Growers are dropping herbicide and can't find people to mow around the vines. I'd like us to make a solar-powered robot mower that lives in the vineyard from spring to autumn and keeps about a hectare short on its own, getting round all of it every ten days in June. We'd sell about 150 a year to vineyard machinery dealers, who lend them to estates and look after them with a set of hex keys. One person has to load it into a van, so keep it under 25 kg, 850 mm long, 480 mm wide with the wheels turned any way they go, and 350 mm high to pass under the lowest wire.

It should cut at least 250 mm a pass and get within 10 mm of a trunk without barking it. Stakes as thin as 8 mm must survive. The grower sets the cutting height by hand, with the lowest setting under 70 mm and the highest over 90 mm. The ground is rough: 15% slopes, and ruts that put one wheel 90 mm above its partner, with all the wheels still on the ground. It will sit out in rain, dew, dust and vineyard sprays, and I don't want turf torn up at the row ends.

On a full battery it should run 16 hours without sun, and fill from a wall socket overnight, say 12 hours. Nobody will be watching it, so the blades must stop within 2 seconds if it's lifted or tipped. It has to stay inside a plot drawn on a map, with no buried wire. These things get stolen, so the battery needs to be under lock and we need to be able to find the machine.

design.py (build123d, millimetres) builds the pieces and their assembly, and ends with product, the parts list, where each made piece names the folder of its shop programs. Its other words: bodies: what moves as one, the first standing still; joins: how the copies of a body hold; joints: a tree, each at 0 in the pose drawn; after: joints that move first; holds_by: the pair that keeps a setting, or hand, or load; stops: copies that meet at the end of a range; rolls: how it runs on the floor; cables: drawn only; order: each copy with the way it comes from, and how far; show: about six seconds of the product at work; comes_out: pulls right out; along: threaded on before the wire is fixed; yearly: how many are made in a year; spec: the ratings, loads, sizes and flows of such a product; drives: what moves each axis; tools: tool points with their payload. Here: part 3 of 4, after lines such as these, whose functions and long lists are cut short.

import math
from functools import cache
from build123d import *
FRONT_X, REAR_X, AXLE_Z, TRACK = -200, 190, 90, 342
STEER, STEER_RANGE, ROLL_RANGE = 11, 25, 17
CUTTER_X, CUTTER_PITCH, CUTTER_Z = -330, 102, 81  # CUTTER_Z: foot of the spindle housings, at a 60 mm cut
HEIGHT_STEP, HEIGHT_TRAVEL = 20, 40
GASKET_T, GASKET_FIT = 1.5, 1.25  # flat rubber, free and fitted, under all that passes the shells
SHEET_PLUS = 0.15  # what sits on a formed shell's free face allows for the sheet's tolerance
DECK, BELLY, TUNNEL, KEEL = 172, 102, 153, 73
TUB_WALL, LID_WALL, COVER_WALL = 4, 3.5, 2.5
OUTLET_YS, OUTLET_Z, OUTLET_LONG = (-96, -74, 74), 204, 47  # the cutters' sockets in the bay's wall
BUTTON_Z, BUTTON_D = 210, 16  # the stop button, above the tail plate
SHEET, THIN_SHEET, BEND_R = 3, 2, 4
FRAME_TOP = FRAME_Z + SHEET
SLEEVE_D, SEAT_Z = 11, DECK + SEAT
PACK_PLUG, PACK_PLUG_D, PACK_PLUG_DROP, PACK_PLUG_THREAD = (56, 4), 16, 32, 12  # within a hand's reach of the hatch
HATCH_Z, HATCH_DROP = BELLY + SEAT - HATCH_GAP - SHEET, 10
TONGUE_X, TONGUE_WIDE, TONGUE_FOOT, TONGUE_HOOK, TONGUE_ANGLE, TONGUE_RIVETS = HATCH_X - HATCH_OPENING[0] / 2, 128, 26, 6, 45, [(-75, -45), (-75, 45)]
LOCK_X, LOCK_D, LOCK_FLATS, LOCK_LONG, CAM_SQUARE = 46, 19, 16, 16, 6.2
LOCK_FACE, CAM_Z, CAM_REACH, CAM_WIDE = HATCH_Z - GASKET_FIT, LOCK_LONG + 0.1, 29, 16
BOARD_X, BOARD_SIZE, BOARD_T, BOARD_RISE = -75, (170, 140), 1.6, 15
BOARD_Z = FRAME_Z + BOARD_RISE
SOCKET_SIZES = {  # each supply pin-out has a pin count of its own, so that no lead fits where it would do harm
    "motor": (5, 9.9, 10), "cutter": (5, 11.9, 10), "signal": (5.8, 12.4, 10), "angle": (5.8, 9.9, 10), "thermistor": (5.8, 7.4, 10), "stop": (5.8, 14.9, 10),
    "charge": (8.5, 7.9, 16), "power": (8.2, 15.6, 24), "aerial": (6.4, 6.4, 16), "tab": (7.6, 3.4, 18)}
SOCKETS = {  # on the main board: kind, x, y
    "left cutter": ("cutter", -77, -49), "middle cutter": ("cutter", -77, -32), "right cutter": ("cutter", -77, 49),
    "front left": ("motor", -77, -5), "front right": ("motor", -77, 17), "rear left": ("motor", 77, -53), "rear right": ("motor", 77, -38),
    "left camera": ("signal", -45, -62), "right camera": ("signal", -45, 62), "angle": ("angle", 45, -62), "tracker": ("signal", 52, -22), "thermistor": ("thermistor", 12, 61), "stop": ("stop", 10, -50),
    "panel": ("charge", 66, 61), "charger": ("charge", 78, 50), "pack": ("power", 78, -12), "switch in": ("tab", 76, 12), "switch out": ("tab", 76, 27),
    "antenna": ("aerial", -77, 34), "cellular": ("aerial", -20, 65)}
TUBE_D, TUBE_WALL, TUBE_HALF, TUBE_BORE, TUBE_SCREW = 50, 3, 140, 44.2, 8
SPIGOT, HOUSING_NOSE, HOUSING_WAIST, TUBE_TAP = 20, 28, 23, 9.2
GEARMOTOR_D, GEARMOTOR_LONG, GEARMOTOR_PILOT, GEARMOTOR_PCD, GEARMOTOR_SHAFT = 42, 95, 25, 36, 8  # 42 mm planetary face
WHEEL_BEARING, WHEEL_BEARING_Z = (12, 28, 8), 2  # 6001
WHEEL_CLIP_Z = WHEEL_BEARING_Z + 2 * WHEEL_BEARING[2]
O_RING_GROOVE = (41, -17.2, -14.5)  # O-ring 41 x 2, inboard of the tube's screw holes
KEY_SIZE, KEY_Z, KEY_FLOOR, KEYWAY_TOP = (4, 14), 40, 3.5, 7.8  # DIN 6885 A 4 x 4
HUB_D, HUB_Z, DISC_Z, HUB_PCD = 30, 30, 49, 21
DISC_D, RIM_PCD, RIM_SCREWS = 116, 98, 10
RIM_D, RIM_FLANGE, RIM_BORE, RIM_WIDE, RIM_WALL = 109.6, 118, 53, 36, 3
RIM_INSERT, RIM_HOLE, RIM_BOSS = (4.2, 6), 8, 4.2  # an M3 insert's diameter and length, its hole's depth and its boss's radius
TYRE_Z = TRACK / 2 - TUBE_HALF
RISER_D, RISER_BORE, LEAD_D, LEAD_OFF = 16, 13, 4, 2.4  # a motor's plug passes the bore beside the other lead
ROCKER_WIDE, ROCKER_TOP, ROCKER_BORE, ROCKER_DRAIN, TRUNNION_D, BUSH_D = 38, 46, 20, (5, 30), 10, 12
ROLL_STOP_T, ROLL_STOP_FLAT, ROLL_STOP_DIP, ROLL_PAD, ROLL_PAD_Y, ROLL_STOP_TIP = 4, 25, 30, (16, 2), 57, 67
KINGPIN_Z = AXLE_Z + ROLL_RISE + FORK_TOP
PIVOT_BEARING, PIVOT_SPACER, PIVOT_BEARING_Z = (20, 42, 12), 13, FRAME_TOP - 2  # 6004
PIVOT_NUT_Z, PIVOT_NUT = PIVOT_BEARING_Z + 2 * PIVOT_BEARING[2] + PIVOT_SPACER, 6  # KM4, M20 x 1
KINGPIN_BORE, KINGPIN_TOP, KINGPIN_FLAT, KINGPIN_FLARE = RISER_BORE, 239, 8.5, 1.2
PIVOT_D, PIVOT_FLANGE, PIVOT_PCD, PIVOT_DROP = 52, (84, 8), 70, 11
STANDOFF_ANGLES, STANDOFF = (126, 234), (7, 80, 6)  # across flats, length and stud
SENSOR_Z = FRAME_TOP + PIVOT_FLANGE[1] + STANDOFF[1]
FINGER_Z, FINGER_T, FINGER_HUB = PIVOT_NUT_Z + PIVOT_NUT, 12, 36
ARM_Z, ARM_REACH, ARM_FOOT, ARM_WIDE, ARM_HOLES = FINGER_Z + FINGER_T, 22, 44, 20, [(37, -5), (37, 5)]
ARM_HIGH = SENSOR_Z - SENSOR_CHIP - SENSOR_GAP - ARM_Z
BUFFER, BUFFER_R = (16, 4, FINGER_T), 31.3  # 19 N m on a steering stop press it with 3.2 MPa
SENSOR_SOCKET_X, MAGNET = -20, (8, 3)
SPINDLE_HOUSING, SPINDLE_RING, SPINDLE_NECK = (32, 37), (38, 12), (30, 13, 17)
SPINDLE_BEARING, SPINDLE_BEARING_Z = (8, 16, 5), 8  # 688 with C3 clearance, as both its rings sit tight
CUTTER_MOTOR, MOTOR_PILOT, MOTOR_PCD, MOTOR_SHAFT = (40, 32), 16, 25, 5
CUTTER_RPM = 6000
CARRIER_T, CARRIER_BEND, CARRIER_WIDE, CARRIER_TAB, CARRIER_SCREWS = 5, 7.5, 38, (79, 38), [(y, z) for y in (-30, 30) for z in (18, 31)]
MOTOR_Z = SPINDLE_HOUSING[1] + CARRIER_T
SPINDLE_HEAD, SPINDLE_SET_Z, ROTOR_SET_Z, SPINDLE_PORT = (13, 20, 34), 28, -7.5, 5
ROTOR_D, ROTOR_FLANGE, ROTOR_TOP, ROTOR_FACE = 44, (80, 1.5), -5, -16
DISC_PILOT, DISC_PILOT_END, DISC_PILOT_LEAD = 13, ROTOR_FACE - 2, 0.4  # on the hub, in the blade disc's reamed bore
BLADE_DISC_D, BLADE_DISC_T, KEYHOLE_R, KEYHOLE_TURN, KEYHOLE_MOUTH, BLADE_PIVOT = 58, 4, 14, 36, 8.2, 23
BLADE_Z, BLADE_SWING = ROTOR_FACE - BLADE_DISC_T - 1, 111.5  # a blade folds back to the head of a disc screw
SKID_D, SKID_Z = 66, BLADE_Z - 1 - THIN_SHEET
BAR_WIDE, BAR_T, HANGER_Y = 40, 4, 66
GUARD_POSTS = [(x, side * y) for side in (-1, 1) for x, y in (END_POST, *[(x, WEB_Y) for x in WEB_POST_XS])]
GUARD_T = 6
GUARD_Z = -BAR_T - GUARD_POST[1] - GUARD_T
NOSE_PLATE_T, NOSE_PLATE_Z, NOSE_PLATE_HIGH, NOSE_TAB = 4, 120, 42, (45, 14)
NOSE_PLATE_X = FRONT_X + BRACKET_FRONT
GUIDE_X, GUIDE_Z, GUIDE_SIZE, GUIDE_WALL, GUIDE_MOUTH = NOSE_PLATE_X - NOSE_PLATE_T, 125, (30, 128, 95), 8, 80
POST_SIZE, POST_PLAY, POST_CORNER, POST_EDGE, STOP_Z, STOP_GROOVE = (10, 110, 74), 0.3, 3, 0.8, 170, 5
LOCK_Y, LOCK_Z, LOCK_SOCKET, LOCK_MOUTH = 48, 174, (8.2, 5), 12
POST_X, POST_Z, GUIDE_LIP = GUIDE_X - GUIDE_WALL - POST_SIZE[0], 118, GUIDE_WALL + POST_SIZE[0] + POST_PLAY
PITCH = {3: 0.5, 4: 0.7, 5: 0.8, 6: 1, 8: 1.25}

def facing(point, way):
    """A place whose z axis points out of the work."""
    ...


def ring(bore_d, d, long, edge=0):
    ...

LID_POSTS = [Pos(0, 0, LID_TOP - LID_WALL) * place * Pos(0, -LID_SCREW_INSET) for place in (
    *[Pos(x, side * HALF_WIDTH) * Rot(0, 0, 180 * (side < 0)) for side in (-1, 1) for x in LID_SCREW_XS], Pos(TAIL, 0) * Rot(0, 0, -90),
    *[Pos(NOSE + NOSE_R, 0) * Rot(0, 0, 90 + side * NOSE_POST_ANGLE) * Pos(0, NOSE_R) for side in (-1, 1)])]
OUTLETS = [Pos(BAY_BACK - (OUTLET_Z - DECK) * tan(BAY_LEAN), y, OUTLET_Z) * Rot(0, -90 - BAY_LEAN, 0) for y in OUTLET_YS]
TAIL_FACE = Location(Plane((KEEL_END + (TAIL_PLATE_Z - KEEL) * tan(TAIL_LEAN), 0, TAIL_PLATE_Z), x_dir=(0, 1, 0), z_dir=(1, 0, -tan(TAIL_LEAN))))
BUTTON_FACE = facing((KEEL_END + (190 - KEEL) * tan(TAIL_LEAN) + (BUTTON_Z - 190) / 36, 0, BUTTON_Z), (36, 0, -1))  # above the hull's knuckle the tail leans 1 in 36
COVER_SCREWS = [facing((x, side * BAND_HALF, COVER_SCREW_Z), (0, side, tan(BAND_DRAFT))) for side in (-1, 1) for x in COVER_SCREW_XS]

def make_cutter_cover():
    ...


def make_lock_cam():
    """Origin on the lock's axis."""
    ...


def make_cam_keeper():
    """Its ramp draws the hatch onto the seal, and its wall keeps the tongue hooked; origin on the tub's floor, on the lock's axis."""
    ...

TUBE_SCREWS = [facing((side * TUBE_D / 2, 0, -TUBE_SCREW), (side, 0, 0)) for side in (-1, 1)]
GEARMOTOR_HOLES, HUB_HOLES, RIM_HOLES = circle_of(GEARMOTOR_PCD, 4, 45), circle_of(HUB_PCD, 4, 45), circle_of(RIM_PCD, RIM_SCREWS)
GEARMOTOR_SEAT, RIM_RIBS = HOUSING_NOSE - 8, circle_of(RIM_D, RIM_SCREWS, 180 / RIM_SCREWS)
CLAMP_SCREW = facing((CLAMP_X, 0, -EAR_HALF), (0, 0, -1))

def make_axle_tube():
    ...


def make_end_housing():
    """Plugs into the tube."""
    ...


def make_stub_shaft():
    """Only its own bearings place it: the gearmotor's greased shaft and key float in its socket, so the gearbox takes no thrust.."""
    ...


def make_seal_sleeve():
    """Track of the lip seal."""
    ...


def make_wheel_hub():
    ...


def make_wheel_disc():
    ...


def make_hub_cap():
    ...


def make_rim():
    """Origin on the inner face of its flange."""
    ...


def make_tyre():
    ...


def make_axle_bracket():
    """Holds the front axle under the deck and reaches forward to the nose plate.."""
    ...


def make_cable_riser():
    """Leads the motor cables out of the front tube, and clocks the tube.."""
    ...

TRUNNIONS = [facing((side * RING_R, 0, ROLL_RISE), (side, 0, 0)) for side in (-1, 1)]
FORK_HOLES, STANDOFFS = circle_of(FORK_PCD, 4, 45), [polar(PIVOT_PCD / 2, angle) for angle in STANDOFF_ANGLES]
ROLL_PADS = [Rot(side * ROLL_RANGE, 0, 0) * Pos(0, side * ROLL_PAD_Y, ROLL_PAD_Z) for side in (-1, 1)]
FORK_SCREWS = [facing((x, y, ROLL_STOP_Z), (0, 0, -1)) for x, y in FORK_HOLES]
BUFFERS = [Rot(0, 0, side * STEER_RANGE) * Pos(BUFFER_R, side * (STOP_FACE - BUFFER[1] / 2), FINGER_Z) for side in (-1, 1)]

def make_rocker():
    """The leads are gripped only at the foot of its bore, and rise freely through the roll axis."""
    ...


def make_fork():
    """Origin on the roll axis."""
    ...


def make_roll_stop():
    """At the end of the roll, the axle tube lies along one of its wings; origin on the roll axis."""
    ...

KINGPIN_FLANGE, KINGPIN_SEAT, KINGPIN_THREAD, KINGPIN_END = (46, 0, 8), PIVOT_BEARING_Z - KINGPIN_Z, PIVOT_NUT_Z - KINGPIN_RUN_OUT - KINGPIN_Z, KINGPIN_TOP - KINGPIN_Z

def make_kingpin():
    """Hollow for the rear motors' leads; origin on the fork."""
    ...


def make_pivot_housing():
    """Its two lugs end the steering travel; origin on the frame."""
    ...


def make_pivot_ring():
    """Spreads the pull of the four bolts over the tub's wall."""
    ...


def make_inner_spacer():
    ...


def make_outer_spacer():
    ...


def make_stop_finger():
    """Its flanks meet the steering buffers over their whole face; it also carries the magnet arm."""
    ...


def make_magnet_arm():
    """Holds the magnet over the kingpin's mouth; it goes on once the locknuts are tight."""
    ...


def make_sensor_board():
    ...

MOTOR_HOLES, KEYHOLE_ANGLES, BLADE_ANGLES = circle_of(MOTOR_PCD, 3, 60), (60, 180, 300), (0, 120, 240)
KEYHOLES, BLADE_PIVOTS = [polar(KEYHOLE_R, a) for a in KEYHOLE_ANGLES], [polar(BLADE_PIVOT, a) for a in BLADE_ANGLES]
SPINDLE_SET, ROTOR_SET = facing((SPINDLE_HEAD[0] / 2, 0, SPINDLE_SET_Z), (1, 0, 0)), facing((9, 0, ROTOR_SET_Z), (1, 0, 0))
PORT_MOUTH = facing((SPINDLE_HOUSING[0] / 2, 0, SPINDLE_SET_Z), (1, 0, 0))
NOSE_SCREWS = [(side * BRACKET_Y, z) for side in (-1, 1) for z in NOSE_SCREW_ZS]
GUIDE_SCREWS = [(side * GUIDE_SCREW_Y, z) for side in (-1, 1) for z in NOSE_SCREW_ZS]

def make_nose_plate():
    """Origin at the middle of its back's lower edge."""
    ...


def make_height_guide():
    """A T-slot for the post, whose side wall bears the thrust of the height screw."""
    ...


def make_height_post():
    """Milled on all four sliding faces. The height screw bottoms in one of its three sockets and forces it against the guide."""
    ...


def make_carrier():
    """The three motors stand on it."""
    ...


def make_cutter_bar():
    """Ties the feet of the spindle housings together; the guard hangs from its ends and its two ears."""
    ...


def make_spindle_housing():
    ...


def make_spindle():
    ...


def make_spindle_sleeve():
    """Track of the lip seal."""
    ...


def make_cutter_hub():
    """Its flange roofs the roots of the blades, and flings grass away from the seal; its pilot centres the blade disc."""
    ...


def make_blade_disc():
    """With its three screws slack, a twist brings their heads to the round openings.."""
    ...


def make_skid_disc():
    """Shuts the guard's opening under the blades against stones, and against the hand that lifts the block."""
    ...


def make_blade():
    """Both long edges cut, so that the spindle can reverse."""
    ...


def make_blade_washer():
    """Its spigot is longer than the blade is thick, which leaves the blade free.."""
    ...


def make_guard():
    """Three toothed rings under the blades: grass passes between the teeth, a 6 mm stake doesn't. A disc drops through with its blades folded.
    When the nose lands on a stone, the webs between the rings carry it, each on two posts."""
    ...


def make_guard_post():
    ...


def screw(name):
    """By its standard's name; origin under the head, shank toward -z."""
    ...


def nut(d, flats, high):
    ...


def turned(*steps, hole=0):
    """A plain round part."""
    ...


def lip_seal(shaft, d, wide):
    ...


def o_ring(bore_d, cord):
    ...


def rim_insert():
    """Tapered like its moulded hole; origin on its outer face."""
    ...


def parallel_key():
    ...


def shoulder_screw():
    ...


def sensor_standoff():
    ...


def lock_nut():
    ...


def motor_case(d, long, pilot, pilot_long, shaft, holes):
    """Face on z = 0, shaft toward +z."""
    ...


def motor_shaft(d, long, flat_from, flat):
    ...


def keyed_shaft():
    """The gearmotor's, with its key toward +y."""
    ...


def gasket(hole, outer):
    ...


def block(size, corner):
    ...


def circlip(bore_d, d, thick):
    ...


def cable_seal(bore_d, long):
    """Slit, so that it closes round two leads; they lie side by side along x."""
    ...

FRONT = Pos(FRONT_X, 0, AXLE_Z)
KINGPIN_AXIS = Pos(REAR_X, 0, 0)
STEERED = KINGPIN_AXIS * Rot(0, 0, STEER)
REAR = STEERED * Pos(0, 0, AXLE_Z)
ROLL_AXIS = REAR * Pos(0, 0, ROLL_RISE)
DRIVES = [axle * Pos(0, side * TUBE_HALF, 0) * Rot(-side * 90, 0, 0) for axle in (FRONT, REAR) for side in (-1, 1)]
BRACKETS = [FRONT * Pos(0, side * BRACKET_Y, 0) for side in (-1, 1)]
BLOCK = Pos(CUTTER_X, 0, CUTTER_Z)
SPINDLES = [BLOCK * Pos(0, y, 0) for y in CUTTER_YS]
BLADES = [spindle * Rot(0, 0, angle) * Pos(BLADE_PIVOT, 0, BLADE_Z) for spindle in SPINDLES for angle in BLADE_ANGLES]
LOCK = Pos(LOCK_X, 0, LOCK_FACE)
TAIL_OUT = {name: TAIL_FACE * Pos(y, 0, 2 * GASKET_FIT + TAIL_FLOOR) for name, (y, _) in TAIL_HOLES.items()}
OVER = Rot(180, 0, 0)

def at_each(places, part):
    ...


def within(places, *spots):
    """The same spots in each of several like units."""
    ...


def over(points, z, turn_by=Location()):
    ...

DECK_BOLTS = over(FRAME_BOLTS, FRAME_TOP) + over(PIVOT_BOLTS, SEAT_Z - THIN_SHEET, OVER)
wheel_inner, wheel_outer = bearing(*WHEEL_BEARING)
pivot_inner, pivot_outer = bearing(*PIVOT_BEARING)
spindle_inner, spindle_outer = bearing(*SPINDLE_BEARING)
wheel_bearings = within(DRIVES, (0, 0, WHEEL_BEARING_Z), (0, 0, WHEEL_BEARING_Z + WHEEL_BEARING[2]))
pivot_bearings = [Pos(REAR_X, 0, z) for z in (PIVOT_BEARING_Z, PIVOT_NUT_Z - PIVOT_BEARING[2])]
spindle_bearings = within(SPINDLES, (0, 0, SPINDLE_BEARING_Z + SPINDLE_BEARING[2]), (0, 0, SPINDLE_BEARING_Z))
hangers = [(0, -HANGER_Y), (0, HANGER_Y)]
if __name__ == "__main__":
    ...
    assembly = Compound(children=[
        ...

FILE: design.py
        LOCK * Pos(0, 0, CAM_Z) * make_lock_cam(),  # Lock cam-1
        LOCK * Pos(0, 0, CAM_Z + SHEET) * ring(4.3, 12, 1),  # Cam washer-1
        LOCK * Pos(0, 0, CAM_Z + SHEET + 1) * screw("ISO7380 M4x6"),  # Cam screw-1
        Pos(LOCK_X, 0, BELLY + TUB_WALL) * make_cam_keeper(),  # Cam keeper-1
        LOCK * gasket(LOCK_D, 25),  # Lock gasket-1
        Pos(LOCK_X, 0, HATCH_Z + SHEET) * nut(LOCK_D, 22, 3),  # Lock nut-1
        *at_each([axle * Rot(90, 0, 0) for axle in (FRONT, REAR)], make_axle_tube()),  # Axle tube
        *at_each(BRACKETS, make_axle_bracket()),  # Axle bracket
        *at_each(within([*BRACKETS, REAR], CLAMP_SCREW), screw("ISO4762 M6x25")),  # Clamp screw
        Pos(FRONT_X, 0, FRAME_TOP) * make_cable_riser(),  # Cable riser-1
        *at_each(DRIVES, make_end_housing()),  # End housing
        *at_each(within(DRIVES, (0, 0, sum(O_RING_GROOVE[1:]) / 2)), o_ring(O_RING_GROOVE[0], 2)),  # Housing O-ring
        *at_each(within(DRIVES, *TUBE_SCREWS), screw("ISO10642 M4x8")),  # Tube screw
        *at_each(within(DRIVES, (0, 0, -SPIGOT)), motor_case(GEARMOTOR_D, GEARMOTOR_LONG, GEARMOTOR_PILOT, 2, GEARMOTOR_SHAFT, GEARMOTOR_HOLES)),  # Gearmotor
        *at_each(within(DRIVES, (0, 0, -SPIGOT)), keyed_shaft()),  # Gearmotor shaft
        *at_each(within(DRIVES, *over(GEARMOTOR_HOLES, GEARMOTOR_SEAT)), ring(3.1, 5.7, 0.5)),  # Sealing washer
        *at_each(within(DRIVES, *over(GEARMOTOR_HOLES, GEARMOTOR_SEAT + 0.5)), screw("ISO4762 M3x45")),  # Gearmotor screw
        *at_each(wheel_bearings, wheel_outer),  # Wheel bearing
        *at_each(wheel_bearings, wheel_inner),  # Wheel bearing race
        *at_each(within(DRIVES, (0, 0, WHEEL_CLIP_Z)), circlip(24.5, 29.4, 1.2)),  # Wheel circlip
        *at_each(within(DRIVES, (0, 0, HOUSING_NOSE - 7.5)), lip_seal(16, WHEEL_BEARING[1], 7)),  # Wheel seal
        *at_each(DRIVES, make_stub_shaft()),  # Stub shaft
        *at_each(within(DRIVES, (0, 0, WHEEL_CLIP_Z)), make_seal_sleeve()),  # Seal sleeve
        *at_each(within(DRIVES, (KEY_FLOOR, 0, KEY_Z)), parallel_key()),  # Hub key
        *at_each(DRIVES, make_wheel_hub()),  # Wheel hub
        *at_each(within(DRIVES, *over(RIM_HOLES, DISC_Z)), rim_insert()),  # Rim insert
        *at_each(within(DRIVES, (0, 0, DISC_Z - RIM_WIDE)), make_rim()),  # Rim
        *at_each([axle * Pos(0, side * TRACK / 2, 0) * Rot(-90, 0, 0) for axle in (FRONT, REAR) for side in (-1, 1)], make_tyre()),  # Tyre
        *at_each(within(DRIVES, (0, 0, DISC_Z)), make_wheel_disc()),  # Wheel disc
        *at_each(within(DRIVES, *over(RIM_HOLES, DISC_Z + SHEET)), screw("ISO7380 M3x8")),  # Rim screw
        *at_each(within(DRIVES, (0, 0, DISC_Z + SHEET)), make_hub_cap()),  # Hub cap
        *at_each(within(DRIVES, *over(HUB_HOLES, DISC_Z + SHEET + THIN_SHEET)), screw("ISO7380 M4x14")),  # Hub screw
        *at_each(within(DRIVES, (0, 0, DISC_Z + SHEET + THIN_SHEET)), screw("ISO7380 M4x10")),  # Axle screw
        Pos(REAR_X, 0, FRAME_TOP) * make_pivot_housing(),  # Pivot housing-1
        Pos(REAR_X, 0, SEAT_Z - THIN_SHEET) * make_pivot_ring(),  # Pivot ring-1
        *at_each(within(DECK_BOLTS[4:], (0, 0, 1)), screw("ISO7380 M6x16")),  # Pivot bolt
        *at_each(pivot_bearings, pivot_outer),  # Pivot bearing
        *at_each(pivot_bearings, pivot_inner),  # Pivot bearing race
        Pos(REAR_X, 0, PIVOT_BEARING_Z + PIVOT_BEARING[2]) * make_outer_spacer(),  # Outer spacer-1
        Pos(REAR_X, 0, PIVOT_BEARING_Z + PIVOT_BEARING[2]) * make_inner_spacer(),  # Inner spacer-1
        Pos(REAR_X, 0, PIVOT_BEARING_Z - 1.75) * circlip(37, 44.5, 1.75),  # Pivot circlip-1
        Pos(REAR_X, 0, FRAME_TOP - PIVOT_DROP + 7) * OVER * lip_seal(25, PIVOT_BEARING[1], 7),  # Pivot seal-1
        STEERED * Pos(0, 0, KINGPIN_Z) * make_kingpin(),  # Kingpin-1
        *at_each(within([STEERED], (0, 0, PIVOT_NUT_Z), (0, 0, ARM_Z)), lock_nut()),  # Kingpin nut

        STEERED * Pos(0, 0, FINGER_Z) * make_stop_finger(),  # Stop finger-1
        STEERED * Pos(0, 0, ARM_Z) * make_magnet_arm(),  # Magnet arm-1
        *at_each(within([STEERED], *over(ARM_HOLES, ARM_Z + SHEET)), screw("ISO4762 M3x10")),  # Arm screw
        STEERED * Pos(0, 0, ARM_Z + ARM_HIGH - MAGNET[1]) * turned((MAGNET[0], 0, MAGNET[1])),  # Angle magnet-1
        *at_each(within([KINGPIN_AXIS], *over(STANDOFFS, FRAME_TOP + PIVOT_FLANGE[1])), sensor_standoff()),  # Sensor standoff
        *at_each(within([KINGPIN_AXIS], *BUFFERS), block(BUFFER, 0.5)),  # Steering buffer
        Pos(REAR_X, 0, SENSOR_Z) * make_sensor_board(),  # Sensor board-1
        *at_each(within([KINGPIN_AXIS], *over(STANDOFFS, SENSOR_Z + BOARD_T)), screw("ISO7380 M4x8")),  # Sensor screw
        ROLL_AXIS * make_fork(),  # Fork-1
        ROLL_AXIS * make_roll_stop(),  # Roll stop-1
        *at_each(within([ROLL_AXIS], *FORK_SCREWS), screw("ISO10642 M5x20")),  # Fork screw
        *at_each(within([ROLL_AXIS], *ROLL_PADS), turned((ROLL_PAD[0], -ROLL_PAD[1], 0))),  # Roll buffer
        *at_each(within([REAR], *TRUNNIONS), turned((18, 0.1, 1.1), (BUSH_D, 1.1, 15.1), hole=TRUNNION_D + 0.04)),  # Roll bush
        *at_each(within([REAR], *TRUNNIONS), shoulder_screw()),  # Roll pin
        REAR * make_rocker(),  # Rocker-1
        REAR * Pos(0, 0, TUBE_D / 2) * cable_seal(RISER_D, 6),  # Cable seal-1
        STEERED * Pos(0, 0, KINGPIN_TOP) * cable_seal(KINGPIN_BORE, 10),  # Kingpin seal-1
        Pos(NOSE_PLATE_X, 0, NOSE_PLATE_Z) * make_nose_plate(),  # Nose plate-1
        *at_each([facing((GUIDE_X, y, z), (-1, 0, 0)) for y, z in NOSE_SCREWS], screw("ISO7380 M6x16")),  # Nose screw
        Pos(GUIDE_X, 0, GUIDE_Z) * make_height_guide(),  # Height guide-1
        *at_each([facing((NOSE_PLATE_X, y, z), (1, 0, 0)) for y, z in GUIDE_SCREWS], screw("ISO4762 M5x10")),  # Guide screw
        make_cutter_cover(),  # Cutter cover-1
        *at_each(within(COVER_SCREWS, (0, 0, SHEET_PLUS)), screw("ISO7380 M4x8")),  # Cover screw
        Pos(POST_X, 0, POST_Z) * make_height_post(),  # Height post-1
        facing((POST_X + LOCK_SOCKET[1] - 20, LOCK_Y, LOCK_Z), (-1, 0, 0)) * screw("ISO4762 M8x20"),  # Height screw-1
        facing((POST_X, 0, STOP_Z), (-1, 0, 0)) * screw("ISO4762 M4x14"),  # Height stop-1
        BLOCK * Pos(0, 0, SPINDLE_HOUSING[1]) * make_carrier(),  # Carrier-1
        *at_each([facing((POST_X - CARRIER_T, y, CUTTER_Z + SPINDLE_HOUSING[1] + z), (-1, 0, 0)) for y, z in CARRIER_SCREWS], screw("ISO7380 M5x12")),  # Carrier screw
        BLOCK * Pos(0, 0, -BAR_T) * make_cutter_bar(),  # Cutter bar-1
        *at_each(within([BLOCK], *over(hangers, MOTOR_Z + 4)), turned((5, -55, 0))),  # Hanger rod
        *at_each(within([BLOCK], *[place for z in (SPINDLE_HOUSING[1] - 2.7, 0, MOTOR_Z, -BAR_T - 2.7) for place in over(hangers, z)]), nut(5, 8, 2.7)),  # Hanger nut
        *at_each(SPINDLES, make_spindle_housing()),  # Spindle housing
        *at_each(within(SPINDLES, PORT_MOUTH), turned((SPINDLE_PORT + 1, -6, 0), (9, 0, 1.5))),  # Port plug
        *at_each(within(SPINDLES, Pos(0, 0, MOTOR_Z) * OVER), motor_case(*CUTTER_MOTOR, MOTOR_PILOT, 7, MOTOR_SHAFT, MOTOR_HOLES)),  # Cutter motor
        *at_each(within(SPINDLES, Pos(0, 0, MOTOR_Z) * OVER), motor_shaft(MOTOR_SHAFT, 18, 8, 2)),  # Cutter motor shaft
        *at_each(within(SPINDLES, *over(MOTOR_HOLES, -BAR_T, OVER)), screw("ISO4762 M3x50")),  # Cutter motor screw
        *at_each(spindle_bearings, spindle_outer),  # Spindle bearing
        *at_each(spindle_bearings, spindle_inner),  # Spindle bearing race
        *at_each(within(SPINDLES, (0, 0, SPINDLE_BEARING_Z - 1)), circlip(14, 16.8, 1)),  # Spindle snap ring
        *at_each(within(SPINDLES, Pos(0, 0, 4.5) * OVER), lip_seal(10, SPINDLE_BEARING[1], 4)),  # Spindle seal
        *at_each(SPINDLES, make_spindle()),  # Spindle
        *at_each(within(SPINDLES, SPINDLE_SET * Pos(0, 0, -0.5), ROTOR_SET * Pos(0, 0, -1.5)), screw("ISO4026 M3x4")),  # Spindle set screw
        *at_each(within(SPINDLES, (0, 0, ROTOR_TOP)), make_spindle_sleeve()),  # Spindle sleeve
        *at_each(SPINDLES, make_cutter_hub()),  # Cutter hub
        *at_each(within(SPINDLES, (0, 0, DISC_PILOT_END - 1)), ring(4.3, 12, 1)),  # Spindle washer
        *at_each(within(SPINDLES, Pos(0, 0, DISC_PILOT_END - 1) * OVER), screw("ISO7380 M4x8")),  # Spindle screw
        *at_each(within(SPINDLES, (0, 0, ROTOR_FACE - BLADE_DISC_T)), make_blade_disc()),  # Blade disc
        *at_each(within(SPINDLES, *over(KEYHOLES, ROTOR_FACE - BLADE_DISC_T, OVER)), screw("ISO7380 M4x10")),  # Disc screw
        *at_each(within(BLADES, (0, 0, 0.05)), make_blade()),  # Blade
        *at_each(BLADES, make_blade_washer()),  # Blade washer
        *at_each(within(SPINDLES, (0, 0, SKID_Z)), make_skid_disc()),  # Skid disc
        *at_each(within(SPINDLES, *over(BLADE_PIVOTS, SKID_Z, OVER)), screw("ISO7380 M4x8")),  # Blade screw
        *at_each(within([BLOCK], *over(GUARD_POSTS, GUARD_Z + GUARD_T)), make_guard_post()),  # Guard post
        BLOCK * Pos(0, 0, GUARD_Z) * make_guard(),  # Guard-1
        *at_each(within([BLOCK], *over(GUARD_POSTS, 0), *over(GUARD_POSTS, GUARD_Z, OVER)), screw("ISO7380 M5x14")),  # Guard screw
    ])


# ================================================================ the product's lists
WHEELS = ("front left", "front right", "rear left", "rear right")
CUTTERS = ("left cutter", "middle cutter", "right cutter")
UP, DOWN, AHEAD, ASTERN = [0, 0, 1], [0, 0, -1], [-1, 0, 0], [1, 0, 0]
YELLOW, BRIGHT, STEEL = "#f8c800 plastic", "aluminium", "stainless steel"
ALUMINIUM, SHEET_ALUMINIUM, FREE_STAINLESS, STAINLESS = "aluminium 6061-T6", "aluminium 5052-H32", "stainless steel 303", "stainless steel 304"


def spot(place, *point):
    return [round(v, 3) for v in (place * Pos(*point or (0, 0, 0))).position]


def way(place, *direction):
    return [round(v, 5) for v in (place * Pos(*direction)).position - place.position]


def back(direction):
    return [-v for v in direction]


def copies(name, count, unit=0):
    """The copies of a piece in one of several like units."""
    return [f"{name}-{unit * count + k + 1}" for k in range(count)]


def unit_of(unit, *names):
    """The copies in one unit; a name may come with its count."""
    return [copy for name in names for copy in (copies(name, 1, unit) if isinstance(name, str) else copies(*name, unit))]


def made(name, material, finish, **more):
    return {name: {"folder": name.lower().replace(" ", "_"), "material": material, "finish": finish, **more}}


def bought(name, *pieces, **more):
    return {piece: {"bought": name, **more} for piece in pieces}


def thread(d, pitch, start, end, male=False):
    return {"male": male, "d": d, "pitch": pitch, "from": list(start), "to": list(end)}


def along_z(d, pitch, z0, z1, male=False):
    return [thread(d, pitch, (0, 0, z0), (0, 0, z1), male)]


def face_threads(holes):
    return [thread(3, 0.5, (x, y, 0), (x, y, -7)) for x, y in holes]


def put(names, direction=None, travel=60, **more):
    names = [names] if isinstance(names, str) else names
    return {"put": names, **({"from": direction, "travel": travel} if direction else {}), **more}


def group(name, *steps):
    return {"group": name, "steps": list(steps)}


def hinge(name, on, moves, place, axis, **more):
    return {"name": name, "type": "hinge", "on": on, "moves": moves, "at": spot(place), "axis": axis, **more}


def cable(d, *through, finish="black rubber"):
    return {"d": d, "finish": finish, "through": [list(point) for point in through]}


def fixed(point, direction):
    return "chassis", list(point), direction


def into(name, heading, rise=22):
    """The last bend of a lead, which comes down into its plug on the main board."""
    kind, x, y = SOCKETS[name]
    top = BOARD_Z + BOARD_T + SOCKET_SIZES[kind][2]
    return fixed((BOARD_X + x - heading[0] * rise, y - heading[1] * rise, top + rise + 2), heading), fixed((BOARD_X + x, y, top), DOWN)


def wheel_lead(k):
    side = (-1, 1)[k % 2]
    axle, body, off = (FRONT, "chassis", (0, side * LEAD_OFF)) if k < 2 else (REAR, "rear axle", (side * LEAD_OFF, 0))
    start = [(body, spot(axle, 0, side * (TUBE_HALF - SPIGOT - GEARMOTOR_LONG), 0), way(axle, 0, -side, 0)), (body, spot(axle, *off, 19), UP)]
    if k < 2:
        return cable(LEAD_D, *start, fixed(spot(FRONT, *off, FRAME_TOP + 18 - AXLE_Z), UP), *into(WHEELS[k], ASTERN))
    rise = [("rear axle", spot(REAR, *off, TUBE_D / 2 + 1.5), UP), ("fork", spot(STEERED, *off, KINGPIN_Z + 10), UP), ("fork", spot(STEERED, *off, KINGPIN_TOP + 1.5), UP)]
    loop = [("fork", spot(STEERED, -16, 0, KINGPIN_TOP + 17.5 + off[0]), way(STEERED, -1, 0, 0)), fixed((REAR_X - 110, SOCKETS[WHEELS[k]][2], 252), AHEAD)]
    return cable(LEAD_D, *start, *rise, *loop, *into(WHEELS[k], AHEAD))


def cutter_leads(k):
    """From the motor to its plug in a loop that takes up the height setting, and from the socket to the main board."""
    side, z, inward = (1, -1, -1)[k], MOTOR_Z + 10, way(OUTLETS[k], 0, 0, -1)
    loop = [("cutting block", spot(SPINDLES[k], 0, side * CUTTER_MOTOR[0] / 2, z), [0, side, 0]), ("cutting block", spot(SPINDLES[k], -14, side * (35, 43, 46)[k], z + 20), UP)]
    return [cable(LEAD_D, *loop, fixed(spot(OUTLETS[k], 0, 0, GASKET_FIT + OUTLET_LONG), inward)), cable(LEAD_D, fixed(spot(OUTLETS[k], 0, 0, GASKET_FIT - 12), inward), *into(CUTTERS[k], ASTERN))]


def tail_lead(name, to, across, lane, d, finish="black rubber"):
    place = TAIL_OUT[name]
    return cable(d, fixed(spot(place, across, 0, -18), way(place, 0, 0, -1)), fixed((315, lane, 180), UP), fixed((275, lane, 215), AHEAD), fixed((130, lane, 215), AHEAD), *into(to, AHEAD, 26), finish=finish)


def drive_steps(k):
    out, side = way(DRIVES[k], 0, 0, 1), way(DRIVES[k], 1, 0, 0)
    races = list(zip(copies("Wheel bearing", 2, k), copies("Wheel bearing race", 2, k)))
    return group(f"drive {k + 1}", put(unit_of(k, "End housing")), *[put(list(pair), out, 40) for pair in races], put(unit_of(k, "Wheel circlip"), out, 20),
                 put(unit_of(k, "Wheel seal"), out, 20), put(unit_of(k, "Housing O-ring"), back(out), 25), put(unit_of(k, "Stub shaft"), back(out), 90), put(unit_of(k, "Gearmotor", "Gearmotor shaft"), back(out), 30),
                 put(copies("Sealing washer", 4, k), out, 40), put(copies("Gearmotor screw", 4, k), out, 80), put(unit_of(k, "Seal sleeve"), out, 45), put(unit_of(k, "Hub key"), side, 40), put(unit_of(k, "Wheel hub"), out, 30))


def axle_steps(axle):
    steps = []
    for k in (2 * axle, 2 * axle + 1):
        screws = [put(name, way(DRIVES[k] * place, 0, 0, 1), 20) for name, place in zip(copies("Tube screw", 2, k), TUBE_SCREWS)]
        steps += [drive_steps(k), put(f"@drive {k + 1}", way(DRIVES[k], 0, 0, 1), 130), *screws]
    return steps


def wheel_steps(k):
    out = way(DRIVES[k], 0, 0, 1)
    wheel = group(f"wheel {k + 1}", put(unit_of(k, "Rim")), put(copies("Rim insert", RIM_SCREWS, k), out, 15), put(unit_of(k, "Tyre"), out, 50), put(unit_of(k, "Wheel disc"), out, 20), put(copies("Rim screw", RIM_SCREWS, k), out, 25))
    return [wheel, put(f"@wheel {k + 1}", out, 80), put(unit_of(k, "Hub cap"), out, 30), put(copies("Hub screw", 4, k), out, 30), put(unit_of(k, "Axle screw"), out, 30)]


def spindle_steps(k):
    races = zip(copies("Spindle bearing", 2, k), copies("Spindle bearing race", 2, k))
    housing = group(f"housing {k + 1}", put(unit_of(k, "Spindle housing")), *[put(list(pair), DOWN, 30) for pair in races], put(unit_of(k, "Spindle snap ring"), DOWN, 15), put(unit_of(k, "Spindle seal"), DOWN, 15))
    return [housing, put(f"@housing {k + 1}", AHEAD, 60), put(unit_of(k, "Spindle"), UP, 70), put(unit_of(k, "Cutter motor", "Cutter motor shaft"), UP, 60), put(copies("Cutter motor screw", 3, k), DOWN, 70)]


def rotor_steps(k):
    """The spindle screw draws the spindle onto its bearings; only then is it locked to the motor's shaft."""
    disc = group(f"disc {k + 1}", put(unit_of(k, "Skid disc")), put(copies("Blade washer", 3, k), UP, 10), put(copies("Blade", 3, k), UP, 10), put(unit_of(k, "Blade disc"), UP, 15), put(copies("Blade screw", 3, k), DOWN, 15))
    return [put(unit_of(k, "Spindle sleeve"), DOWN, 35), put(unit_of(k, "Cutter hub"), DOWN, 25), put(unit_of(k, "Spindle washer"), DOWN, 15), put(unit_of(k, "Spindle screw"), DOWN, 20),
            put(copies("Spindle set screw", 2, k), ASTERN, 60), put(unit_of(k, "Port plug"), ASTERN, 40), disc, put(f"@disc {k + 1}", DOWN, 20), put(copies("Disc screw", 3, k), DOWN, 20)]


TAIL_WAY, AXLE_WAY, ROLL_WAY = way(TAIL_FACE, 0, 0, 1), way(REAR, 0, 1, 0), way(REAR, 1, 0, 0)
OUTLET_WAY, BUTTON_WAY = way(OUTLETS[0], 0, 0, 1), way(BUTTON_FACE, 0, 0, 1)
POSTS = range(1, len(LID_POSTS) + 1)
BOARD_SOCKETS = unit_of(0, ("Motor socket", 4), ("Cutter header", 3), ("Signal socket", 3), "Angle socket", "Thermistor socket", "Stop socket", ("Charge header", 2), "Power socket", ("Switch tab", 2), ("Aerial socket", 2))

product = {
    "name": "Solar vineyard mower",
    "yearly": 150,
    "pieces": {
        **made("Tub", "ASA", YELLOW), **made("Lid", "ASA", YELLOW), **made("Lid post", "ASA", YELLOW), **made("Cutter cover", "ASA", "#332a2a plastic"),
        **made("Frame", SHEET_ALUMINIUM, BRIGHT), **made("Battery box", SHEET_ALUMINIUM, BRIGHT), **made("Hatch", SHEET_ALUMINIUM, BRIGHT), **made("Hatch tongue", SHEET_ALUMINIUM, BRIGHT), **made("Tail plate", "ASA", YELLOW),
        **made("Lock cam", STAINLESS, STEEL), **made("Cam keeper", "ASA", YELLOW), **made("Pack tray", "ASA", YELLOW), **made("Pivot ring", STAINLESS, STEEL),
        **made("Battery collar", "foam", "black foam"), **made("Battery pad", "foam", "black foam"), **made("Hatch seal", "foam", "black foam"), **made("Tail gasket", "rubber EPDM", "black rubber"),
        **made("Axle tube", ALUMINIUM, BRIGHT), **made("Axle bracket", ALUMINIUM, BRIGHT), **made("End housing", ALUMINIUM, BRIGHT), **made("Wheel hub", ALUMINIUM, BRIGHT),
        **made("Stub shaft", FREE_STAINLESS, STEEL), **made("Seal sleeve", FREE_STAINLESS, STEEL), **made("Hub cap", STAINLESS, STEEL), **made("Wheel disc", SHEET_ALUMINIUM, "#8d9088 paint"),
        **made("Rim", "PA6-GF30", "black plastic"), **made("Tyre", "rubber NR", "black rubber"), **made("Cable riser", "ASA", "black plastic"),
        **made("Rocker", ALUMINIUM, BRIGHT), **made("Fork", ALUMINIUM, BRIGHT), **made("Pivot housing", ALUMINIUM, BRIGHT),
        **made("Kingpin", FREE_STAINLESS, STEEL, threads=along_z(PIVOT_BEARING[0], 1, KINGPIN_END, KINGPIN_THREAD, True)),
        **made("Inner spacer", ALUMINIUM, BRIGHT), **made("Outer spacer", ALUMINIUM, BRIGHT), **made("Magnet arm", STAINLESS, STEEL), **made("Stop finger", ALUMINIUM, BRIGHT), **made("Roll stop", STAINLESS, STEEL),
        **made("Main board", "FR4", "green"), **made("Sensor board", "FR4", "green"),
        **made("Nose plate", SHEET_ALUMINIUM, "black paint"), **made("Height guide", ALUMINIUM, BRIGHT), **made("Height post", ALUMINIUM, BRIGHT),
        **made("Carrier", SHEET_ALUMINIUM, BRIGHT), **made("Cutter bar", SHEET_ALUMINIUM, BRIGHT), **made("Spindle housing", ALUMINIUM, BRIGHT), **made("Cutter hub", ALUMINIUM, BRIGHT),
        **made("Spindle", FREE_STAINLESS, STEEL), **made("Spindle sleeve", FREE_STAINLESS, STEEL), **made("Blade disc", STAINLESS, STEEL), **made("Blade", "stainless steel 420", STEEL),
        **made("Blade washer", FREE_STAINLESS, STEEL), **made("Guard", STAINLESS, STEEL), **made("Guard post", ALUMINIUM, BRIGHT), **made("Skid disc", SHEET_ALUMINIUM, BRIGHT),
        **bought("solar panel 20 V 35 W, 36 monocrystalline cells, with junction box", "Solar panel", finish="#e6e8ee plastic", material="PET", grams=1150),
        **bought("solar panel 20 V 35 W, 36 monocrystalline cells, with junction box", "Solar cells", finish="#26273a plastic", material="glass", grams=150),
        **bought("solar panel 20 V 35 W, 36 monocrystalline cells, with junction box", "Solar ribbons", finish="#d8dade paint", material="copper", grams=20),
        **bought("EPDM rim seal profile with a hollow 6 mm side bulb, joined to a ring", "Lid seal", finish="black rubber", material="rubber EPDM", grams=160),
        **bought("self-adhesive LTE antenna 700 to 2700 MHz, 100 x 20, with SMA lead", "Cellular aerial", finish="black plastic", material="PET", grams=8),
        **bought("push-in umbrella drain valve for a 6 mm hole", "Drain valve", finish="black rubber", material="rubber EPDM"),
        **bought("compression limiter M6, 11 x 3.5", "Deck sleeve", finish=STEEL, material=STAINLESS),
        **bought("self-adhesive polyester pull strap 20 x 1 with loop", "Pull strap", finish="#c0281e plastic", material="fabric", grams=5),
        **bought("active GNSS antenna 3.3 V, M10 stud", "Antenna", finish="black plastic", material="ASA", grams=60, threads=along_z(10, 1, 0, -11, True)),
        **bought("sealed colour camera 5 V 0.5 W, M10 stud", "Camera", finish="black plastic", material="ASA", grams=20, threads=along_z(10, 1, 0, 11, True)),
        **bought("GNSS theft tracker 5 V 1 W with its own protected cell", "Tracker", finish="black plastic", material="ABS", grams=110),
        **bought("lithium-ion battery pack 4S9P 14.4 V 31.5 Ah with protection board and thermistor", "Battery", finish="#2a5caa plastic", material="PVC", grams=1900),
        **bought("sealed round rocker switch 24 V 25 A", "Main switch", finish="black plastic", material="PA6", grams=10, threads=along_z(20, 1, 0, -14, True)),
        **bought("sealed round rocker switch 24 V 25 A", "Switch rocker", finish="red plastic", material="PA6", grams=2),
        **bought("panel nut M20 x 1", "Switch nut", finish="black plastic", material="PA6", threads=along_z(20, 1, 0, 4)),
        **bought("sealed latching stop button M16 x 1 with a 30 mm head and two break contacts", "Stop button", finish="red plastic", material="PA6", grams=25, threads=along_z(BUTTON_D, 1, 0, -18, True)),
        **bought("sealed charging socket 24 V 5 A with cap, M12", "Charge socket", finish="black plastic", material="PA6", grams=12, threads=along_z(12, 1.5, 0, -15, True)),
        **bought("membrane vent M12 x 1.5", "Vent", finish="black plastic", material="PA6", threads=along_z(12, 1.5, 0, -16, True)),
        **{name: {"bought": f"flat EPDM gasket for M{d}, 1.5 thick", "finish": "black rubber", "material": "rubber EPDM"} for name, d in (("Stud gasket", 10), ("Gland gasket", 12), ("Button gasket", BUTTON_D), ("Lock gasket", 19), ("Switch gasket", 20))},
        **bought("sealed panel socket M12, 8-way, 2 A a contact, with lead", "Cutter socket", finish="nickel", material="brass C360", grams=14, threads=along_z(12, 1.5, 0, -12, True) + along_z(12, 1, 14, 5, True)),
        **bought("sealed cable plug M12, 8-way, 2 A a contact", "Cutter plug", finish="black plastic", material="PA6", grams=14, threads=along_z(12, 1, 6, 14)),
        **{name: {"bought": f"slit sealing grommet for a {d} mm bore and two 4 mm cables", "finish": "black rubber", "material": "rubber EPDM"} for name, d in (("Cable seal", RISER_D), ("Kingpin seal", KINGPIN_BORE))},
        **bought("keyed panel connector M16, 2 ways of 25 A and 2 for the thermistor, with its plug", "Pack connector", finish="black plastic", material="PA6", grams=22, threads=along_z(PACK_PLUG_D, 1, 0, PACK_PLUG_THREAD, True)),
        **bought("panel nut M16 x 1", "Connector nut", finish="black plastic", material="PA6", threads=along_z(PACK_PLUG_D, 1, 0, 4)),
        **bought("JST PHD header and plug, 8-way, 3 A a contact", "Motor socket", finish="white plastic", material="PA6", grams=1.5),
        **bought("JST PHD header and plug, 10-way, 3 A a contact", "Cutter header", finish="white plastic", material="PA6", grams=1.8),
        **bought("JST XH header and plug, 4-way, 3 A", "Signal socket", finish="white plastic", material="PA6", grams=1),
        **bought("JST XH header and plug, 3-way, 3 A", "Angle socket", finish="white plastic", material="PA6", grams=0.8),
        **bought("JST XH header and plug, 2-way, 3 A", "Thermistor socket", finish="white plastic", material="PA6", grams=0.6),
        **bought("JST XH header and plug, 5-way, 3 A", "Stop socket", finish="white plastic", material="PA6", grams=1.2),
        **bought("JST VH header and plug, 2-way, 10 A", "Charge header", finish="white plastic", material="PA6", grams=2),
        **bought("XT60 socket and plug, 30 A", "Power socket", finish="yellow plastic", material="PA6", grams=7),
        **bought("6.3 mm board tab with insulated receptacle, 25 A", "Switch tab", finish="red plastic", material="PA6", grams=1.2),
        **bought("SMA socket and plug", "Aerial socket", finish="brass", material="brass C360", grams=5),
        **bought("sealed keyed cam lock 19 x 16, quarter turn", "Lock", finish="chrome", material="zinc", threads=along_z(LOCK_D, 1, 0, LOCK_LONG, True)),
        **bought("sealed keyed cam lock 19 x 16, quarter turn", "Lock plug", finish="chrome", material="zinc", threads=along_z(4, 0.7, CAM_Z + SHEET - 0.2, CAM_Z + SHEET - 8.2)),
        **bought("cam lock nut M19 x 1", "Lock nut", finish=STEEL, material=STAINLESS, threads=along_z(LOCK_D, 1, 0, 3)),
        **bought("DC gear motor 42 mm 12 V 15 W, 139:1, keyed shaft, with Hall encoder", "Gearmotor", finish="zinc steel", material="mild steel S235", grams=540, threads=face_threads(GEARMOTOR_HOLES)),
        **bought("DC gear motor 42 mm 12 V 15 W, 139:1, keyed shaft, with Hall encoder", "Gearmotor shaft", finish="steel", material="steel C45", grams=11),
        **bought(f"sealed brushless motor 40 mm 14.4 V 30 W {CUTTER_RPM} rpm with driver and Hall tacho", "Cutter motor", finish="black paint", material=ALUMINIUM, grams=170, threads=face_threads(MOTOR_HOLES)),
        **bought(f"sealed brushless motor 40 mm 14.4 V 30 W {CUTTER_RPM} rpm with driver and Hall tacho", "Cutter motor shaft", finish=STEEL, material="stainless steel 420", grams=4.5),
        **bought("BEARING 6001-2RS", "Wheel bearing", "Wheel bearing race"), **bought("BEARING 6004-2RS", "Pivot bearing", "Pivot bearing race"), **bought("BEARING 688-2RS/C3", "Spindle bearing", "Spindle bearing race"),
        **bought("circlip DIN 472 28", "Wheel circlip", finish=STEEL, material="stainless spring steel 301", flexible=True),
        **bought("circlip DIN 472 42", "Pivot circlip", finish=STEEL, material="stainless spring steel 301", flexible=True),
        **bought("circlip for a 16 mm bore, lugless", "Spindle snap ring", finish=STEEL, material="stainless spring steel 301", flexible=True),
        **bought("shaft seal 16 x 28 x 7", "Wheel seal", finish="black rubber", material="rubber NBR"),
        **bought("shaft seal 25 x 42 x 7", "Pivot seal", finish="black rubber", material="rubber NBR"),
        **bought("shaft seal 10 x 16 x 4, low-friction springless lip", "Spindle seal", finish="black rubber", material="rubber NBR"),
        **bought("self-adhesive polyurethane buffer pad 16 x 12 x 4, 90 Shore A", "Steering buffer", finish="black rubber", material="TPU"),
        **bought("hexagon standoff M4 x 80, male and female", "Sensor standoff", finish=BRIGHT, material=ALUMINIUM, threads=along_z(4, 0.7, 0, -STANDOFF[2], True) + along_z(4, 0.7, STANDOFF[1], STANDOFF[1] - 10)),
        **bought("push-in sealing plug for a 5 mm hole", "Port plug", finish="black rubber", material="rubber EPDM"),
        **bought("parallel key DIN 6885 A 4 x 4 x 14", "Hub key", finish=STEEL, material=STAINLESS),
        **bought("tapered brass insert M3 x 6, for pressing in hot", "Rim insert", finish="brass", material="brass C360", threads=along_z(3, 0.5, 0, -RIM_INSERT[1])),
        **bought("lock nut KM4 M20 x 1", "Kingpin nut", finish=STEEL, material=STAINLESS, threads=along_z(20, 1, 0, PIVOT_NUT)),
        **bought("flanged polymer bush 10 x 12 x 15", "Roll bush", finish="dark grey plastic", material="acetal (POM)"),
        **bought("shoulder screw ISO 7379 10 x 16 M8", "Roll pin", finish=STEEL, material=STAINLESS, threads=along_z(8, 1.25, 0, -13, True)),
        **bought("bonded seal M6, 11 x 1", "Bolt seal", finish=STEEL, material=STAINLESS), **bought("bonded seal M6, 11 x 1", "Bolt seal lip", finish="black rubber", material="rubber NBR"),
        **bought("aluminium sealing washer M3, 0.5 thick", "Sealing washer", finish=BRIGHT, material=SHEET_ALUMINIUM),
        **bought("wide washer ISO 7093 M4", "Spindle washer", "Cam washer", finish=STEEL, material=STAINLESS),
        **bought("ORING 41x2", "Housing O-ring"), **bought("ORING 7x2", "Post O-ring"), **bought("FOOT 16x2", "Roll buffer"), **bought("MAGNET 8x3", "Angle magnet"),  # magnetised across its diameter
        **bought("INSERT M4x8", "Post insert"), **bought("STANDOFF M3x15", "Board standoff"), **bought("CLINCH M4", "Tracker nut"),
        **bought("RIVET 4x5", "Box rivet", finish=BRIGHT), **bought("solid rivet 4 mm with a 90 deg countersunk head, for a grip of 5", "Tongue rivet", finish=BRIGHT, material=SHEET_ALUMINIUM, set=True),
        **bought("ISO7380 M4x8", "Cover screw", finish="blackened stainless steel"),
        # Screws and nuts on axles, pivot and cutting block take medium thread locker, blade screws strong; the disc and height screws, which the user works, take none.
        **{piece: {"bought": name, "finish": STEEL} for name, pieces in {
            "ISO4762 M3x10": ["Arm screw"], "ISO4762 M3x45": ["Gearmotor screw"], "ISO4762 M3x50": ["Cutter motor screw"], "ISO4762 M4x14": ["Height stop"], "ISO4762 M5x10": ["Guide screw"],
            "ISO4762 M6x20": ["Frame bolt"], "ISO4762 M6x25": ["Clamp screw"], "ISO4762 M8x20": ["Height screw"],
            "ISO7380 M3x8": ["Board screw", "Rim screw"], "ISO7380 M4x6": ["Cam screw"], "ISO7380 M4x8": ["Spindle screw", "Blade screw", "Tracker screw", "Sensor screw"], "ISO7380 M4x10": ["Axle screw", "Disc screw"],
            "ISO7380 M4x14": ["Hub screw"], "ISO7380 M5x14": ["Guard screw"], "ISO7380 M5x12": ["Carrier screw"], "ISO7380 M6x16": ["Pivot bolt", "Nose screw"],
            "ISO10642 M4x8": ["Tube screw"], "ISO10642 M4x12": ["Lid screw"], "ISO10642 M5x20": ["Fork screw"],
            "ISO4026 M3x4": ["Spindle set screw"], "ROD M5x55": ["Hanger rod"],
            "ISO4035 M5": ["Hanger nut"], "ISO4035 M10x1": ["Stud nut"], "ISO4035 M12x1.5": ["Gland nut"]}.items() for piece in pieces},
    },
    "bodies": {
        "chassis": ["Tub-1"],
        "fork": unit_of(0, "Kingpin", ("Kingpin nut", 2), ("Pivot bearing race", 2), "Inner spacer", "Stop finger", "Magnet arm", ("Arm screw", 2), "Angle magnet", "Kingpin seal",
                        "Fork", "Roll stop", ("Fork screw", 4), ("Roll buffer", 2), ("Roll bush", 2)),
        "rear axle": ["Axle tube-2", "Rocker-1", "Clamp screw-3", "Cable seal-1", *copies("Roll pin", 2)]
        + [c for k in (2, 3) for c in unit_of(k, "End housing", "Housing O-ring", ("Tube screw", 2), "Gearmotor", ("Sealing washer", 4), ("Gearmotor screw", 4), ("Wheel bearing", 2), "Wheel circlip", "Wheel seal")],
        **{f"{name} wheel": unit_of(k, "Gearmotor shaft", ("Wheel bearing race", 2), "Stub shaft", "Seal sleeve", "Hub key", "Wheel hub", "Rim", "Tyre", "Wheel disc",
                                    ("Rim insert", RIM_SCREWS), ("Rim screw", RIM_SCREWS), "Hub cap", ("Hub screw", 4), "Axle screw") for k, name in enumerate(WHEELS)},
        "cutting block": unit_of(0, "Height post", "Height stop", "Carrier", ("Carrier screw", 4), "Cutter bar", ("Hanger rod", 2), ("Hanger nut", 8), ("Spindle housing", 3), ("Cutter motor", 3),
                                 ("Cutter motor screw", 9), ("Spindle bearing", 6), ("Spindle snap ring", 3), ("Spindle seal", 3), ("Port plug", 3), ("Guard post", 6), "Guard", ("Guard screw", 12)),
        "height screw": ["Height screw-1"],
        **{name: unit_of(k, "Cutter motor shaft", ("Spindle bearing race", 2), "Spindle", ("Spindle set screw", 2), "Spindle sleeve", "Cutter hub", "Spindle washer", "Spindle screw",
                         "Blade disc", "Skid disc", ("Disc screw", 3), ("Blade washer", 3), ("Blade screw", 3)) for k, name in enumerate(CUTTERS)},
        **{f"blade {k + 1}": [f"Blade-{k + 1}"] for k in range(len(BLADES))},
        "hatch": ["Hatch-1", "Hatch seal-1", "Pack tray-1", "Drain valve-2", "Hatch tongue-1", *copies("Tongue rivet", 2), "Lock gasket-1", "Lock-1", "Lock nut-1"],
        "lock cam": ["Lock plug-1", "Lock cam-1", "Cam washer-1", "Cam screw-1"],
        "switch rocker": ["Switch rocker-1"],
    },

    "joins": [
        *[[post, "Tub-1", "glue"] for post in copies("Lid post", len(LID_POSTS))], *[[f"Post insert-{k}", f"Lid post-{k}", "press"] for k in POSTS],  # the inserts are pressed in hot
        ["Frame-1", "Tub-1", "glue"], ["Pivot housing-1", "Frame-1", "glue"], ["Pivot ring-1", "Tub-1", "glue"], ["Cable riser-1", "Tub-1", "glue"],  # bedded in sealant, which shuts the holes in the deck
        ["Lid seal-1", "Tub-1", "glue"], ["Solar panel-1", "Lid-1", "glue"], ["Solar cells-1", "Solar panel-1", "glue"], ["Solar ribbons-1", "Solar cells-1", "solder"],
        *[[name, "Tub-1", "glue"] for name in unit_of(0, ("Deck sleeve", 8), "Cellular aerial")], ["Drain valve-1", "Tub-1", "press"], ["Drain valve-2", "Hatch-1", "press"],
        *[[name, "Frame-1", "press"] for name in unit_of(0, ("Board standoff", 8), ("Tracker nut", 2))],
        *[[name, "Main board-1", "solder"] for name in BOARD_SOCKETS], ["Angle socket-2", "Sensor board-1", "solder"],
        ["Battery collar-1", "Battery box-1", "glue"], *[[name, "Battery box-1", "glue"] for name in copies("Battery pad", 2)], ["Battery-1", "Battery collar-1", "press"], ["Pull strap-1", "Battery-1", "glue"],
        ["Cam keeper-1", "Tub-1", "glue"], ["Pack tray-1", "Hatch-1", "glue"], ["Hatch seal-1", "Hatch-1", "glue"],
        # The tongue is riveted wet with sealant, as its holes lie inside the hatch seal.
        ["Hatch tongue-1", "Hatch-1", "glue"], *[[name, sheet, "glue"] for name in copies("Tongue rivet", 2) for sheet in ("Hatch-1", "Hatch tongue-1")],
        ["Axle bracket-1", "Axle tube-1", "clamp"], ["Axle bracket-2", "Axle tube-1", "clamp"], ["Rocker-1", "Axle tube-2", "clamp"],
        ["Cable riser-1", "Axle tube-1", "press"], ["Cable seal-1", "Axle tube-2", "press"], ["Kingpin seal-1", "Kingpin-1", "press"],
        *[[a, f"End housing-{k + 1}", "press"] for k in range(4) for a in unit_of(k, ("Wheel bearing", 2), "Wheel seal")],
        *[[a, f"Stub shaft-{k + 1}", "press"] for k in range(4) for a in copies("Wheel bearing race", 2, k)],
        *[[f"Tyre-{k}", f"Rim-{k}", "press"] for k in range(1, 5)],
        *[[a, f"Rim-{k + 1}", "press"] for k in range(4) for a in copies("Rim insert", RIM_SCREWS, k)],  # pressed in hot
        *[[a, "Pivot housing-1", "press"] for a in unit_of(0, ("Pivot bearing", 2), "Pivot seal")], *[[a, "Kingpin-1", "press"] for a in copies("Pivot bearing race", 2)],
        ["Angle magnet-1", "Magnet arm-1", "glue"], *[[f"Steering buffer-{k}", "Pivot housing-1", "glue"] for k in (1, 2)],
        *[[f"Roll buffer-{k}", "Roll stop-1", "glue"] for k in (1, 2)], *[[f"Roll bush-{k}", "Fork-1", "press"] for k in (1, 2)],
        *[[a, f"Spindle housing-{k + 1}", "press"] for k in range(3) for a in unit_of(k, ("Spindle bearing", 2), "Spindle seal", "Port plug")],
        *[[a, f"Spindle-{k + 1}", "press"] for k in range(3) for a in copies("Spindle bearing race", 2, k)],
    ],
    "joints": [
        hinge("steering", "chassis", "fork", REAR, UP, range=[-STEER_RANGE - STEER, STEER_RANGE - STEER], holds_by="load"),
        hinge("axle roll", "fork", "rear axle", ROLL_AXIS, ROLL_WAY, range=[-ROLL_RANGE, ROLL_RANGE], holds_by="load"),
        *[hinge(name, ("chassis", "rear axle")[k // 2], f"{name} wheel", DRIVES[k] * Pos(0, 0, TYRE_Z), back(([0, 1, 0], AXLE_WAY)[k // 2])) for k, name in enumerate(WHEELS)],
        {"name": "height lock", "type": "screw", "on": "chassis", "moves": "height screw", "at": [POST_X, LOCK_Y, LOCK_Z], "axis": AHEAD, "pitch": PITCH[8], "range": [0, 4896], "comes_out": True},
        # The height is set with the main switch off. While the screw is out, a flat hand under the middle head carries the block at its centre of mass, so the post doesn't cock.
        {"name": "cutting height", "type": "slide", "on": "chassis", "moves": "cutting block", "at": [POST_X + POST_SIZE[0] / 2, 0, LOCK_Z], "axis": UP, "range": [0, HEIGHT_TRAVEL],
         "after": {"height lock": 1800}, "holds_by": ["Height post-1", "Height guide-1"]},  # the screw presses them together
        *[hinge(name, "cutting block", name, SPINDLES[k], DOWN) for k, name in enumerate(CUTTERS)],
        *[hinge(f"blade {k + 1}", CUTTERS[k // 3], f"blade {k + 1}", place, UP, range=[-BLADE_SWING, BLADE_SWING], holds_by="load") for k, place in enumerate(BLADES)],
        # Unlocked, the hatch sinks and hangs by its hook, which only rests on the tub's floor; drawn back, it comes off.
        hinge("hatch", "chassis", "hatch", Pos(TONGUE_X - TONGUE_HOOK, 0, BELLY + TUB_WALL), [0, 1, 0], range=[0, HATCH_DROP], lifts_off=True, after={"hatch lock": 90},
              holds_by=["Lock cam-1", "Cam keeper-1"]),
        hinge("hatch lock", "hatch", "lock cam", LOCK, UP, range=[0, 90], holds_by=["Lock plug-1", "Lock-1"]),
        hinge("main switch", "chassis", "switch rocker", TAIL_OUT["switch"], [0, -1, 0], range=[0, 24], holds_by=["Switch rocker-1", "Main switch-1"]),
    ],
    "stops": [
        {"joint": "steering", "at": STEER_RANGE - STEER, "between": ["Stop finger-1", "Steering buffer-2"]},
        {"joint": "steering", "at": -STEER_RANGE - STEER, "between": ["Stop finger-1", "Steering buffer-1"]},
        {"joint": "axle roll", "at": ROLL_RANGE, "between": ["Axle tube-2", "Roll buffer-2"]},
        {"joint": "axle roll", "at": -ROLL_RANGE, "between": ["Axle tube-2", "Roll buffer-1"]},
        *[{"joint": "cutting height", "at": end, "between": ["Height stop-1", "Height guide-1"]} for end in (0, HEIGHT_TRAVEL)],
        *[{"joint": f"blade {k + 1}", "at": side * BLADE_SWING, "between": [f"Blade-{k + 1}", f"Disc screw-{k - k % 3 + (k - (side < 0)) % 3 + 1}"]} for k in range(len(BLADES)) for side in (-1, 1)],
        {"joint": "hatch", "at": HATCH_DROP, "between": ["Hatch tongue-1", "Tub-1"]},
    ],
    "drives": [
        *[{"joint": name, "by": unit_of(k, "Gearmotor", "Gearmotor shaft"), "rated": 2, "peak": 5, "speed": 160} for k, name in enumerate(WHEELS)],
        *[{"joint": name, "by": unit_of(k, "Cutter motor", "Cutter motor shaft"), "rated": 0.045, "peak": 0.055, "speed": CUTTER_RPM * 360 // 60} for k, name in enumerate(CUTTERS)],
    ],
    "tools": [{"on": f"Blade disc-{k + 1}", "at": spot(place, 0, 0, BLADE_Z), "payload_kg": 0} for k, place in enumerate(SPINDLES)],
    "rolls": {"along": AHEAD, "wheels": [[name, f"Tyre-{k + 1}"] for k, name in enumerate(WHEELS)]},
